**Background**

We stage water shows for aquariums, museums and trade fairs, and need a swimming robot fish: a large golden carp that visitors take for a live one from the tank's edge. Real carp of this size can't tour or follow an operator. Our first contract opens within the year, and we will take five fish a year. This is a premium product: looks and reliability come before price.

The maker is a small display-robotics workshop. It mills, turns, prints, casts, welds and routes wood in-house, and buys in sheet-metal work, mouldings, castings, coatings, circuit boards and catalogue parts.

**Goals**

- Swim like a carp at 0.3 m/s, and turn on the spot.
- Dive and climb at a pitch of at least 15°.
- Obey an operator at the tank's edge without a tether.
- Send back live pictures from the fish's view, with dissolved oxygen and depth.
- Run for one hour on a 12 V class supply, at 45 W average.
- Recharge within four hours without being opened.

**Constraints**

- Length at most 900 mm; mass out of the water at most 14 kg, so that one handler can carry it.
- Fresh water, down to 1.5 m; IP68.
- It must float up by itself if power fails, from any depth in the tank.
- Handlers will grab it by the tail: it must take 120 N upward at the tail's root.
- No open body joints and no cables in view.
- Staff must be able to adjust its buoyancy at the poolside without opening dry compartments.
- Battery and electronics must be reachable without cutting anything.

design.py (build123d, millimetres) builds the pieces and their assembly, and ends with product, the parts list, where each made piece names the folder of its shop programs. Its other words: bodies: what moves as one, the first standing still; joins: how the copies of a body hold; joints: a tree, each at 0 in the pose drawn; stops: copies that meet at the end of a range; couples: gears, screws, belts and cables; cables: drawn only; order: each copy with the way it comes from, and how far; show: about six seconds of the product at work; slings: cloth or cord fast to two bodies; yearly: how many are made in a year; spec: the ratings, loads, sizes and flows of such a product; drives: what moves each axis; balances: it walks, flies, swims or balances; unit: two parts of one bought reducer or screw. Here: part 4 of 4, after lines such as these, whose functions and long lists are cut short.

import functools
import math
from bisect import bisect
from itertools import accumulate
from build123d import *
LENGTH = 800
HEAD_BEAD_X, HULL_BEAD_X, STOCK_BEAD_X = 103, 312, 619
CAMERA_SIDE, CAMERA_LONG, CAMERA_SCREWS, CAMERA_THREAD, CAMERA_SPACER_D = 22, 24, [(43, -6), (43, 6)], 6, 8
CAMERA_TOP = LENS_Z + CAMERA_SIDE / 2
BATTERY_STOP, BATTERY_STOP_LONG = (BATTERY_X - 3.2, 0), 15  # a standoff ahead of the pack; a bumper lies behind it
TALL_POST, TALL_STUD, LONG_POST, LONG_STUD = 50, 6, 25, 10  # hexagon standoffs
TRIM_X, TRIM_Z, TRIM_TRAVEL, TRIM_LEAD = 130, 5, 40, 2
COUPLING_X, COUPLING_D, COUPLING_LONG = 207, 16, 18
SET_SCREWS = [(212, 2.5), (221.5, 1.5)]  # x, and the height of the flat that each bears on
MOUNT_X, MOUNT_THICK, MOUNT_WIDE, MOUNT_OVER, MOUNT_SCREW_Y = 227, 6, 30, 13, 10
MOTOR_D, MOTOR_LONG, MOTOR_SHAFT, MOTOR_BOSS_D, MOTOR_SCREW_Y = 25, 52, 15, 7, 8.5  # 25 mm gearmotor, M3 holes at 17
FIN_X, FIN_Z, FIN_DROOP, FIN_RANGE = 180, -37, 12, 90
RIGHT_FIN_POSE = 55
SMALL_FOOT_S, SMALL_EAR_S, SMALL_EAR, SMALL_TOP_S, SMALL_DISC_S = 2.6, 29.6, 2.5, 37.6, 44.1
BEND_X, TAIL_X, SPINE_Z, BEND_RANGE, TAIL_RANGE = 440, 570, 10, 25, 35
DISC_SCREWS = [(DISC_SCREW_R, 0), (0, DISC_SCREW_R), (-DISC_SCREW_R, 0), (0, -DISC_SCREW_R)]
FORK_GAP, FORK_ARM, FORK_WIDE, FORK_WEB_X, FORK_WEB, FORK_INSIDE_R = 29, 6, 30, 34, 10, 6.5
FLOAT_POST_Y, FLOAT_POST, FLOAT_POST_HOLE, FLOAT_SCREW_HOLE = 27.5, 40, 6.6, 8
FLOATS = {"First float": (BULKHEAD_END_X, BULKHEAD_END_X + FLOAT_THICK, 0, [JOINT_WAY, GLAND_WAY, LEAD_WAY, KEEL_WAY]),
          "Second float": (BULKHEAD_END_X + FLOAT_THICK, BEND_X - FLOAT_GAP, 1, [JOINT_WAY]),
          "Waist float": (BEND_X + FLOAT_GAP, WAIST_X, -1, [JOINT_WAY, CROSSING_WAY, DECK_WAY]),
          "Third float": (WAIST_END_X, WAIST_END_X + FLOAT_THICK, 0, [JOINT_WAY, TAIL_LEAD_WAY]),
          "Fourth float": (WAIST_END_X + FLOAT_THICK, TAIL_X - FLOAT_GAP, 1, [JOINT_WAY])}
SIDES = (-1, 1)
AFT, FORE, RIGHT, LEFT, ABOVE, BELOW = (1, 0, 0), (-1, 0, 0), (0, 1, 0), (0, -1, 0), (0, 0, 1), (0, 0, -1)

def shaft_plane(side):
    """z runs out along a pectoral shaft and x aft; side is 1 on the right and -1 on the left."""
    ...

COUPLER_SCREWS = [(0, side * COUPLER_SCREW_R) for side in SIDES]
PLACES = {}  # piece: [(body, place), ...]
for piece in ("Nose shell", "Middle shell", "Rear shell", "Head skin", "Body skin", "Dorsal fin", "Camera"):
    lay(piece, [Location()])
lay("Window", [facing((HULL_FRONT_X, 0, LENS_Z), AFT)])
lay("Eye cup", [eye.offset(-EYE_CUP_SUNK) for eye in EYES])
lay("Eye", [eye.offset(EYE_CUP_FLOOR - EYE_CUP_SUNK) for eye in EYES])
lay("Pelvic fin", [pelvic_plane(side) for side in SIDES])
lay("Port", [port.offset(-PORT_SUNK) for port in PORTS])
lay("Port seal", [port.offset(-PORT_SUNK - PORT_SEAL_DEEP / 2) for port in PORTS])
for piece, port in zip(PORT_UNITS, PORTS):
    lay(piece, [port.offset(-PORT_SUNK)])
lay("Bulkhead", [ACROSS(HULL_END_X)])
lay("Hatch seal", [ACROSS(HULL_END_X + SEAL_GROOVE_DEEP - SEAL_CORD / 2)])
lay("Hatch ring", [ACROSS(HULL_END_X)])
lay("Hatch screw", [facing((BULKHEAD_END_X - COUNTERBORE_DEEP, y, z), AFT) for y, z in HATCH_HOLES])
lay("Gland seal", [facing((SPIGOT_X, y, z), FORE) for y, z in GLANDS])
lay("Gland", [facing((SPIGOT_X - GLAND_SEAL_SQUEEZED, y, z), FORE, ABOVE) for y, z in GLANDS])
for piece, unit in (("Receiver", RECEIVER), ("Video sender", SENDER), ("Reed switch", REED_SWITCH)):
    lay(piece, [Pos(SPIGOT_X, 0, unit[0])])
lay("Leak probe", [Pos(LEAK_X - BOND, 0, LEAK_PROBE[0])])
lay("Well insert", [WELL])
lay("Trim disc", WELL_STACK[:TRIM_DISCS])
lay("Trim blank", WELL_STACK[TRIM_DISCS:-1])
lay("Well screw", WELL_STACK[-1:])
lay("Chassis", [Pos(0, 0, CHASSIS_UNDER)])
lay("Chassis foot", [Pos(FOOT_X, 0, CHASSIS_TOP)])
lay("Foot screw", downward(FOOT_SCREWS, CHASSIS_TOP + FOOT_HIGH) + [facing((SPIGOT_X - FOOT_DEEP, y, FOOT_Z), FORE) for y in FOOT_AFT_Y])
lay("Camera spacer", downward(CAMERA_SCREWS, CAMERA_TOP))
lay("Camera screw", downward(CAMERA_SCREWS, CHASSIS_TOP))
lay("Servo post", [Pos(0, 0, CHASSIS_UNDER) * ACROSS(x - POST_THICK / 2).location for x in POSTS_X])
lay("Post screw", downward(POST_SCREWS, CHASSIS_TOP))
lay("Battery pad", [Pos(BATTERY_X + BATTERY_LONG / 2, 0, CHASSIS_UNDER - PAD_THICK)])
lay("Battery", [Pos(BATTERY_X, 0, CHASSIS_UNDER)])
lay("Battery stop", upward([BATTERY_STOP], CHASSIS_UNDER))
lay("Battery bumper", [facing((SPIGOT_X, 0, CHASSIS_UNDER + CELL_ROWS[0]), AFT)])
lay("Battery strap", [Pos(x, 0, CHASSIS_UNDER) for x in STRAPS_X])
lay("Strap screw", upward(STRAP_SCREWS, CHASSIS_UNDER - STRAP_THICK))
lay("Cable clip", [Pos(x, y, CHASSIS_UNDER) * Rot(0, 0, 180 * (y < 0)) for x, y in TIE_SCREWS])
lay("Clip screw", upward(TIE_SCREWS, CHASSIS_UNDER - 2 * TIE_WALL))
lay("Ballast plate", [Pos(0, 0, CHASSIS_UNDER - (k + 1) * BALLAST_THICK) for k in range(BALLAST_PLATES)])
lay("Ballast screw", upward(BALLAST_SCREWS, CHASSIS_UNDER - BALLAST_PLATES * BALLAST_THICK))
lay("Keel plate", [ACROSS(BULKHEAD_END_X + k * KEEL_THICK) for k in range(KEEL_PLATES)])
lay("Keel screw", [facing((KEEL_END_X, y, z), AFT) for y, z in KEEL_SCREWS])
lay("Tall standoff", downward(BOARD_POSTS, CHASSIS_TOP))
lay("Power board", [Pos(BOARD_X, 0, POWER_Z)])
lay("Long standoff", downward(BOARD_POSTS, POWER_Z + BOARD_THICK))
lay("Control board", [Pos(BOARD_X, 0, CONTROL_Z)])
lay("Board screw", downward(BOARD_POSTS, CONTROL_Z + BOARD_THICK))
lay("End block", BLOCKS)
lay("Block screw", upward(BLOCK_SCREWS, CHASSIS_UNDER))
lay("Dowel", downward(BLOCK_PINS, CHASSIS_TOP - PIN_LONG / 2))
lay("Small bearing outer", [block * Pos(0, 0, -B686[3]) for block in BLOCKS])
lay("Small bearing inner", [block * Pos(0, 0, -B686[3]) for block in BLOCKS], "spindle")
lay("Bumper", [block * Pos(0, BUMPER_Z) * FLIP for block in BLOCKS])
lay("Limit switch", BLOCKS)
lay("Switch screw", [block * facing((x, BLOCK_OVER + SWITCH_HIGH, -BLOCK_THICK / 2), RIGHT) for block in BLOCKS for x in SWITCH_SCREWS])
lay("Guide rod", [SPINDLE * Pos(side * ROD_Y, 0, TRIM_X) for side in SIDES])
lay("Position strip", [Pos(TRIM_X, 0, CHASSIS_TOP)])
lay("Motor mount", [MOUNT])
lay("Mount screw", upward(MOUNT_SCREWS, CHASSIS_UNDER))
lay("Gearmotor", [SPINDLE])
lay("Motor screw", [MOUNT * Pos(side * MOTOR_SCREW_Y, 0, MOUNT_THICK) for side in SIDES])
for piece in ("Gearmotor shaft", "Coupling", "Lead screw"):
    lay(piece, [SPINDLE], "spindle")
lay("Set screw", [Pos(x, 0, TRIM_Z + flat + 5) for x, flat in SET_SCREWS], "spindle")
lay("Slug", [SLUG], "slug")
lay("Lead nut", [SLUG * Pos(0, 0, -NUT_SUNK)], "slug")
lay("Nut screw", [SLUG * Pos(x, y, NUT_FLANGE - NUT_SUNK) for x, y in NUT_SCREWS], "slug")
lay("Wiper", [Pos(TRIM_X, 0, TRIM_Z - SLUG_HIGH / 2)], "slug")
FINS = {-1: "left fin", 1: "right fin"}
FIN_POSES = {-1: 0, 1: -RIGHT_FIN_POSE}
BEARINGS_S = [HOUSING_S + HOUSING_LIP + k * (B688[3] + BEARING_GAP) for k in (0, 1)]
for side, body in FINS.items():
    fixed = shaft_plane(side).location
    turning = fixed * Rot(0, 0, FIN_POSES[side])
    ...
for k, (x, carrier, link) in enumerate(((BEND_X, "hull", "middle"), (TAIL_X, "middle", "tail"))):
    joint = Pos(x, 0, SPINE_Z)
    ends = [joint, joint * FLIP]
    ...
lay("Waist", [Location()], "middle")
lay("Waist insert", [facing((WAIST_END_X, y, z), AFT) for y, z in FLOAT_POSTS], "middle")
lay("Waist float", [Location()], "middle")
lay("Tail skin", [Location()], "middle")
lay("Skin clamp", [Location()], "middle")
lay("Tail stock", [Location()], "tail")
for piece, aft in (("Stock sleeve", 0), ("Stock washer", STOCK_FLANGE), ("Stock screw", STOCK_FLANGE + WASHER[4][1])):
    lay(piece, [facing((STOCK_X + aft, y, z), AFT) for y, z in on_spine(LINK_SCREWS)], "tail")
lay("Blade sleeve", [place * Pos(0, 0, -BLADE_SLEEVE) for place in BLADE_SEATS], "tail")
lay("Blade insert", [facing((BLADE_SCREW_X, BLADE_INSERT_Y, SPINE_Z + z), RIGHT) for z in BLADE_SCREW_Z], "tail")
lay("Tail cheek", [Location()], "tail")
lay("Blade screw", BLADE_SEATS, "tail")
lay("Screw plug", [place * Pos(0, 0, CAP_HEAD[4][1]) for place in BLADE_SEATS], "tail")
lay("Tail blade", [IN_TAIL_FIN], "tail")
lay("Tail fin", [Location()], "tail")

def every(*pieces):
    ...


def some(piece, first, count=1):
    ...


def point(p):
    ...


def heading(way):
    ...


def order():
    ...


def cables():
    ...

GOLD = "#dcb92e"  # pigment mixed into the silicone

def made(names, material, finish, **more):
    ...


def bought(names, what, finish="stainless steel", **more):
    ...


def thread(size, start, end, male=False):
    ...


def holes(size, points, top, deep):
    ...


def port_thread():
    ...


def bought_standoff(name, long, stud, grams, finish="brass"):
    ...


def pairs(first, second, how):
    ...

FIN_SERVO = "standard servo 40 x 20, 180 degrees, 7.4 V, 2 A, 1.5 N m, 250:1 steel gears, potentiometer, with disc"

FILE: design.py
JOINT_SERVO = "submersible large servo 65 x 30, IP68, 7.4 V, 5 A, 4.9 N m, 280:1 steel gears, potentiometer, with disc"
GEARMOTOR = "geared DC motor 25 mm, 12 V, 1.5 A, 20:1, 450 rpm, shaft 4 x 15"
LEAD_SCREW = "lead screw Tr8x2, stainless, with machined ends and acetal flange nut"

product = {
    "name": "Robotic golden carp",
    "yearly": 5,
    "balances": True,
    "pieces": {
        **made("Head skin, Body skin, Tail skin, Dorsal fin, Tail fin, Left pectoral, Right pectoral, Pelvic fin, Fin patch, Screw plug", "silicone", GOLD + " plastic"),
        **made("Nose shell, Middle shell, Rear shell, Waist, Tail stock, Tail cheek", "ASA", "#e8e4d8 paint"),
        **made("Hatch ring, Bulkhead, Chassis foot, End block, Motor mount, Servo post, Coupler, Seal housing, Bearing spacer, Cradle, Fork, Bearing plate", "aluminium 6061-T6", "aluminium"),
        **made("Trim blank", "acetal (POM)", GOLD + " plastic"), **made(", ".join(FLOATS), "foam", "#d8e4ec plastic"),
        **made("Eye", "acrylic", "black plastic"), **made("Eye cup", "ABS", "#efe6b4 plastic"), **made("Window", "acrylic", "clear"),
        **made("Port, Fin port, Keel plate, Trim disc, Float washer", "stainless steel 316", "stainless steel"), **made("Fin shaft, Stub shaft", "stainless steel 303", "stainless steel"),
        **made("Chassis, Ballast plate, Battery strap, Fin core", "stainless steel 304", "stainless steel"),
        **made("Tail blade", "stainless spring steel 301", "stainless steel", flexible=True),
        **made("Slug", "brass C360", "brass"), **made("Battery pad", "foam", "dark grey plastic"),
        **made("Power board", "FR4", "green plastic"), **made("Control board", "FR4", "green plastic"),
        **bought("Fin servo", FIN_SERVO, "black plastic", grams=54),
        **bought("Fin servo output", FIN_SERVO, "aluminium", grams=6, threads=holes(3, COUPLER_SCREWS, SMALL_DISC_S, 4)),
        **bought("Joint servo", JOINT_SERVO, "black plastic", grams=160),
        **bought("Joint servo output", JOINT_SERVO, "aluminium", grams=12, threads=holes(3, DISC_SCREWS, FORK_GAP, 4)),
        **bought("Gearmotor", GEARMOTOR, grams=92, threads=holes(3, [(side * MOTOR_SCREW_Y, 0) for side in SIDES], MOUNT_X + MOUNT_THICK, -5)),
        **bought("Gearmotor shaft", GEARMOTOR, grams=3),
        **bought("Lead screw", LEAD_SCREW, grams=50), **bought("Lead nut", LEAD_SCREW, "black plastic", material="acetal (POM)", grams=2),
        **bought("Coupling", "beam coupling 16 x 18, bores 4 and 6", "aluminium", grams=8,
                 threads=[thread(3, (0, COUPLING_D / 2, x), (0, flat + 0.5, x)) for x, flat in SET_SCREWS]),
        **bought("Guide rod", "ground stainless shaft 6 f7 x 144", material="stainless steel 420", grams=32),
        **bought("Limit switch", "inductive limit switch 5 V, contactless, 3 mm on any metal", "black plastic", grams=3),
        **bought("Position strip", "self-adhesive membrane potentiometer 100 mm, 10 k", "dark grey plastic", grams=1),
        **bought("Wiper", "spring plunger M4, 2 N, with collar and acetal tip", grams=1, threads=[thread(4, (0, 0, 0), (0, 0, 8.5), True)]),
        **bought("Bumper, Battery bumper", "FOOT 8x3", "black rubber"),
        **bought("Bend buffer", "rubber sleeve 14 x 5.8 x 7, 90 Shore A", "black rubber", material="rubber NBR", grams=1.1),
        **bought("Tail buffer", "rubber sleeve 8 x 5.8 x 7, 90 Shore A", "black rubber", material="rubber NBR", grams=0.2),
        **bought("Battery", "LiFePO4 battery pack 12.8 V 4 Ah, eight 18650 cells, with 15 A protection board, balancer and thermistor", "blue plastic", grams=390),
        **bought("Camera", "CCD board camera 12 V 1.2 W with M12 lens", "black plastic", grams=28, threads=holes(3, CAMERA_SCREWS, CAMERA_TOP, CAMERA_THREAD)),
        **bought("Receiver", "40 MHz FM receiver module 5 V", "black plastic", grams=18), **bought("Video sender", "VHF video sender module 12 V 1 W, with sound channel and aerial", grams=15),
        **bought("Reed switch", "latching reed switch 0.5 A", "white plastic", grams=2), **bought("Leak probe", "leak probe", "red plastic", grams=1),
        **bought("Oxygen probe", "dissolved oxygen probe 5 V, M12 x 1.5", grams=20, threads=port_thread()),
        **bought("Pressure sensor", "pressure sensor 2 bar 5 V, M12 x 1.5", grams=20, threads=port_thread()),
        **bought("Leak-test plug", "screw plug M12 x 1.5 with relief valve 0.5 bar", grams=18, threads=port_thread()),
        **bought("Charging socket", "capped charging socket IP68, 2 A, M12 x 1.5", grams=18, threads=port_thread()),
        **bought("Gland", "GLAND M12", "black plastic"), **bought("Cable clip", "nylon P-clip 6.4", "white plastic", grams=0.5),
        **bought("Gland seal", "flat sealing ring 12 x 16 x 1.5 EPDM", "black rubber", material="rubber EPDM", grams=0.2),
        **bought("Stock sleeve", "stainless spacer 4.3 x 6 x 10", grams=1.1), **bought("Blade sleeve", "stainless spacer 4.3 x 6 x 7", grams=0.8),
        **bought("Stock washer", "ISO7089 M4"), **bought("Camera spacer", "stainless spacer 3.4 x 8 x 5", grams=1.6),
        **bought("Skin clamp", "stepless low-profile boot clamp 118, stainless band 10 x 0.6 with rounded edges, reusable", material="stainless steel 304", grams=20, flexible=True),
        **bought("Lead bush", "rubber sleeve 8 x 8, tight on a 3 mm lead", "black rubber", material="rubber EPDM", grams=0.4),
        **bought("Small bearing outer, Small bearing inner", "BEARING 686"), **bought("Fin bearing outer, Fin bearing inner", "BEARING 688"),
        **bought("Joint bearing outer, Joint bearing inner", "BEARING 688", material="stainless steel 420"),  # S688-2RS with waterproof grease: they run in water
        **bought("Lip seal", "radial shaft seal 10 x 18 x 4 NBR, with stainless spring", "black rubber", material="rubber NBR", grams=1),
        **bought("Hatch seal", "O-ring 144 x 3 EPDM", "black rubber", material="rubber EPDM", grams=4),
        **bought("Housing seal", "ORING 20x2", "black rubber", material="rubber EPDM"), **bought("Port seal", "ORING 12x1.5", "black rubber", material="rubber EPDM"),
        **bought("Spacer", "stainless spacer 8 x 10 x 1.5", grams=0.3), **bought("Shaft sleeve", "stainless spacer 8 x 10 x 5", grams=1.1),
        **bought("Clip", "DIN6799 6"), **bought("Dowel", "ISO2338 3x10"), **bought("Stop pin", "ISO2338 6x14"),
        **bought("Blade insert", "INSERT M4x8", "brass"), **bought("Well insert", "INSERT M4x6", "brass"), **bought("Waist insert", "INSERT M3x6", "brass"),
        **bought_standoff("Tall standoff", TALL_POST, TALL_STUD, 11), **bought_standoff("Long standoff", LONG_POST, LONG_STUD, 5.5),
        **bought_standoff("Battery stop", BATTERY_STOP_LONG, TALL_STUD, 3), **bought_standoff("Float post", FLOAT_POST, LONG_STUD, 8, "stainless steel"),
        # Every screw is stainless and has a nylon locking patch on its thread.
        **bought("Hatch screw, Blade screw", "ISO4762 M4x16"),
        **bought("Stock screw, Well screw", "ISO7380 M4x20"),
        **bought("Foot screw, Ballast screw, Keel screw", "ISO4762 M4x25"),
        **bought("Block screw, Joint servo screw", "ISO4762 M4x12"),
        **bought("Nut screw", "ISO4762 M3x10"),
        **bought("Fin servo screw, Float screw", "ISO4762 M3x8"),
        **bought("Strap screw, Clip screw, Board screw", "ISO4762 M3x6"),
        **bought("Switch screw", "ISO4762 M2x10"),
        **bought("Post screw, Mount screw", "ISO10642 M3x12"),
        **bought("Camera screw", "ISO10642 M3x16"),
        **bought("Motor screw, Housing screw, Disc screw", "ISO10642 M3x10"),
        **bought("Coupler screw", "low-head shoulder screw 4 x 3, M3 x 4, stainless", grams=0.9, threads=[thread(3, (0, 0, 0), (0, 0, -4), True)]),
        **bought("Plate screw", "ISO10642 M4x16"),
        **bought("Cradle screw", "ISO10642 M4x20"),
        **bought("Link screw", "ISO10642 M4x35"),
        **bought("Fin screw", "ISO7380 M3x8"),
        **bought("Set screw", "ISO4026 M3x5"),
    },
    "bodies": {body: [f"{piece}-{k + 1}" for piece, laid in PLACES.items() for k, (on, _) in enumerate(laid) if on == body]
               for body in ("hull", "slug", "spindle", "left fin", "right fin", "middle", "tail")},
    "joins": [
        # All that closes the hull is bonded with gap-filling epoxy.
        ["Nose shell-1", "Middle shell-1", "glue"], ["Middle shell-1", "Rear shell-1", "glue"], ["Hatch ring-1", "Rear shell-1", "glue"],
        *pairs(every("Window", "Eye cup"), "Nose shell", "glue"), *pairs("Port", every("Nose shell", "Middle shell"), "glue"),
        *pairs("Fin port", "Middle shell", "glue"), *pairs("Stock sleeve", "Tail stock", "glue"), *pairs("Blade sleeve", "Tail cheek", "glue"),
        # The knurled inserts are melted in with a hot tip
        *pairs("Well insert", "Rear shell", "press"), *pairs("Waist insert", "Waist", "press"), *pairs("Blade insert", "Tail stock", "press"),
        # RTV silicone adhesive on primer bonds the body skin to the hull and the tail skin to the stock, each keyed by its bead; on the waist the clamp holds both.
        # No skin seals anything.
        # For service the clamp is unhooked: the body skin rolls forward and bares the hatch screws, and the tail skin rolls aft and bares the tail joint.
        ["Head skin-1", "Nose shell-1", "snap"], ["Body skin-1", "Rear shell-1", "glue"], ["Tail skin-1", "Tail stock-1", "glue"],
        ["Tail skin-1", "Waist-1", "snap"], ["Skin clamp-1", "Tail skin-1", "clamp"], ["Skin clamp-1", "Body skin-1", "clamp"],
        ["Head skin-1", "Body skin-1", "glue"], ["Dorsal fin-1", "Body skin-1", "glue"],
        *pairs("Eye", "Eye cup", "glue"), *pairs("Pelvic fin", "Body skin", "glue"), *pairs("Fin patch", "Seal housing", "glue"), *pairs("Screw plug", "Blade screw", "glue"),
        ["Tail fin-1", "Tail blade-1", "overmould"], ["Left pectoral-1", "Fin core-1", "overmould"], ["Right pectoral-1", "Fin core-2", "overmould"],
        # These are stuck on with adhesive tape
        *(j for piece in ("Receiver", "Video sender", "Reed switch") for j in pairs(piece, "Bulkhead", "glue")), ["Leak probe-1", "Rear shell-1", "glue"],
        ["Position strip-1", "Chassis-1", "glue"], ["Battery pad-1", "Chassis-1", "glue"], *pairs("Bumper", "End block", "glue"),
        ["Battery bumper-1", "Bulkhead-1", "glue"], ["Waist float-1", "Waist-1", "glue"], *pairs("Lead bush", every("Second float", "Waist"), "glue"),
        # A weak retaining compound holds the joints' inner rings where they settle, and lets go for service.
        *pairs("Joint bearing inner", "Stub shaft", "glue"),
        *pairs("Small bearing outer", "End block", "press"), *pairs("Fin bearing outer", "Seal housing", "press"),
        *pairs("Lip seal", "Seal housing", "press"), *pairs("Joint bearing outer", "Bearing plate", "press"), *pairs("Stub shaft", "Fork", "press"),
        *pairs("Stop pin", every("Bearing plate")[1::2], "press"), *pairs(every("Bend buffer", "Tail buffer"), "Stop pin", "press"),
        *pairs(some("Dowel", 1, 4), "End block", "press"),
        *(j for k in (0, 1) for j in pairs(some("Dowel", 8 * k + 5, 6), [f"Cradle-{k + 1}"], "press") + pairs(some("Dowel", 8 * k + 11, 2), [f"Fork-{k + 1}"], "press")),
        *pairs("Clip", "Fin shaft", "snap"),
    ],
    "joints": [
        {"name": "trim", "type": "slide", "on": "hull", "moves": "slug", "at": point((TRIM_X, 0, TRIM_Z)), "axis": heading(AFT), "range": [-TRIM_TRAVEL, TRIM_TRAVEL]},
        {"name": "trim screw", "type": "hinge", "on": "hull", "moves": "spindle", "at": point((TRIM_X, 0, TRIM_Z)), "axis": heading(AFT)},
        *({"name": f"{body.split()[0]} pectoral", "type": "hinge", "on": "hull", "moves": body, "at": point(shaft_plane(side).offset(BEARINGS_S[1]).origin),
           "axis": heading(shaft_plane(side).z_dir), "range": [-FIN_RANGE - FIN_POSES[side], FIN_RANGE - FIN_POSES[side]]} for side, body in FINS.items()),
        {"name": "body bend", "type": "hinge", "on": "hull", "moves": "middle", "at": point((BEND_X, 0, SPINE_Z)), "axis": heading(ABOVE), "range": [-BEND_RANGE, BEND_RANGE]},
        {"name": "tail root", "type": "hinge", "on": "middle", "moves": "tail", "at": point((TAIL_X, 0, SPINE_Z)), "axis": heading(ABOVE), "range": [-TAIL_RANGE, TAIL_RANGE]},
    ],
    "stops": [{"joint": "trim", "at": way * TRIM_TRAVEL, "between": ["Slug-1", bumper]} for way, bumper in zip(SIDES, every("Bumper"))],
    "couples": [{"follows": "trim screw", "drive": "trim", "ratio": -360 / TRIM_LEAD, "between": ["Lead screw-1", "Lead nut-1"], "unit": True}],
    # Each rear skin is a rubber sleeve, fast to the links on both sides of its joint; it stretches on one flank and folds on the other
    "slings": [["Body skin-1", "hull", "middle"], ["Tail skin-1", "middle", "tail"]],
    "drives": [
        {"joint": "trim", "by": ["Gearmotor-1", "Gearmotor shaft-1"], "rated": 45, "peak": 150, "speed": 15, "brake": False},
        *({"joint": joint, "by": [f"Fin servo-{n}", f"Fin servo output-{n}"], "rated": 0.5, "peak": 1.5, "speed": 400, "brake": False}
          for n, joint in ((1, "left pectoral"), (2, "right pectoral"))),
        *({"joint": joint, "by": [f"Joint servo-{n}", f"Joint servo output-{n}"], "rated": 2, "peak": 4.9, "speed": 300, "brake": False}
          for n, joint in ((1, "body bend"), (2, "tail root"))),
    ],
    # Rails: the battery gives 12.8 V, 12 A peak, through a 15 A fuse and a transistor on the power board.
    # The reed switch works that transistor and so cuts every drive.
    # The cells give off no gas. Their protection board cuts every load at 2.5 V a cell, and the charge at 3.65 V or 50 C; unpowered, the fish floats up.
    #   7.4 V, 5 A, three converters on the power board: body servo and tail servo (leads through the glands), and both pectoral servos together.
    #   12 V, 2 A, by the link cable to the control board: the trim motor's bridge (1.5 A), the camera and the video sender.
    #   5 V, 0.2 A, regulator on the control board: microcontroller, receiver, limit switches, position strip,
    #   oxygen probe, pressure sensor and leak probe, each on its own lead.
    # The camera's plug is a JST PH, so that it can't be swapped with the three-pin JST XH plugs of the 5 V units.
    # The charging lead's plug is a JST PH too, so that it can't be swapped with the leak probe's two-pin JST XH.
    # The four servo pulses return to the power board in the link cable.
    # Oxygen, depth, battery voltage and the leak alarm go to the operator as tones on the video sender's sound channel.
    # The charging socket takes 1.5 A to the battery through a fuse and a diode, for three hours. The white wire is the aerial, a whip whose tip is free.
    # Leads of several cores are drawn as one, and without their plugs; leads get their plugs after passing glands, ports and lugs
    "cables": cables(),
    "order": order(),
    "show": [
        *({"move": {"body bend": round(8 * math.sin(a)), "tail root": round(-16 * math.cos(a)), "left pectoral": round(15 + 15 * math.sin(a / 2)),
                    "right pectoral": RIGHT_FIN_POSE - round(15 + 15 * math.sin(a / 2)), "trim": -3 * k}, "seconds": 0.25}
          for k, a in ((k, k * math.pi / 2) for k in range(1, 13))),
        {"move": {"body bend": -22, "tail root": -25, "left pectoral": 80, "right pectoral": RIGHT_FIN_POSE + 40, "trim": -16}, "seconds": 1.4},
        {"move": {"body bend": 22, "tail root": 25, "left pectoral": -40, "right pectoral": RIGHT_FIN_POSE - 80, "trim": 8}, "seconds": 1.7},
        {"move": {"body bend": 0, "tail root": 0, "left pectoral": 0, "right pectoral": 0, "trim": 0}, "seconds": 0.8},
    ],
    "spec": {"size": [LENGTH, None, None], "grams": 12000, "volts": 12, "watts": 45, "run_hours": 1, "ip": 68,
             "loads": [*({"joint": joint, "newton_metres": 4.9} for joint in ("body bend", "tail root")),
                       {"on": "Tail stock-1", "newtons": 120, "way": heading(ABOVE), "at": point((STOCK_BEAD_X, 0, SPINE_Z))}]},
}
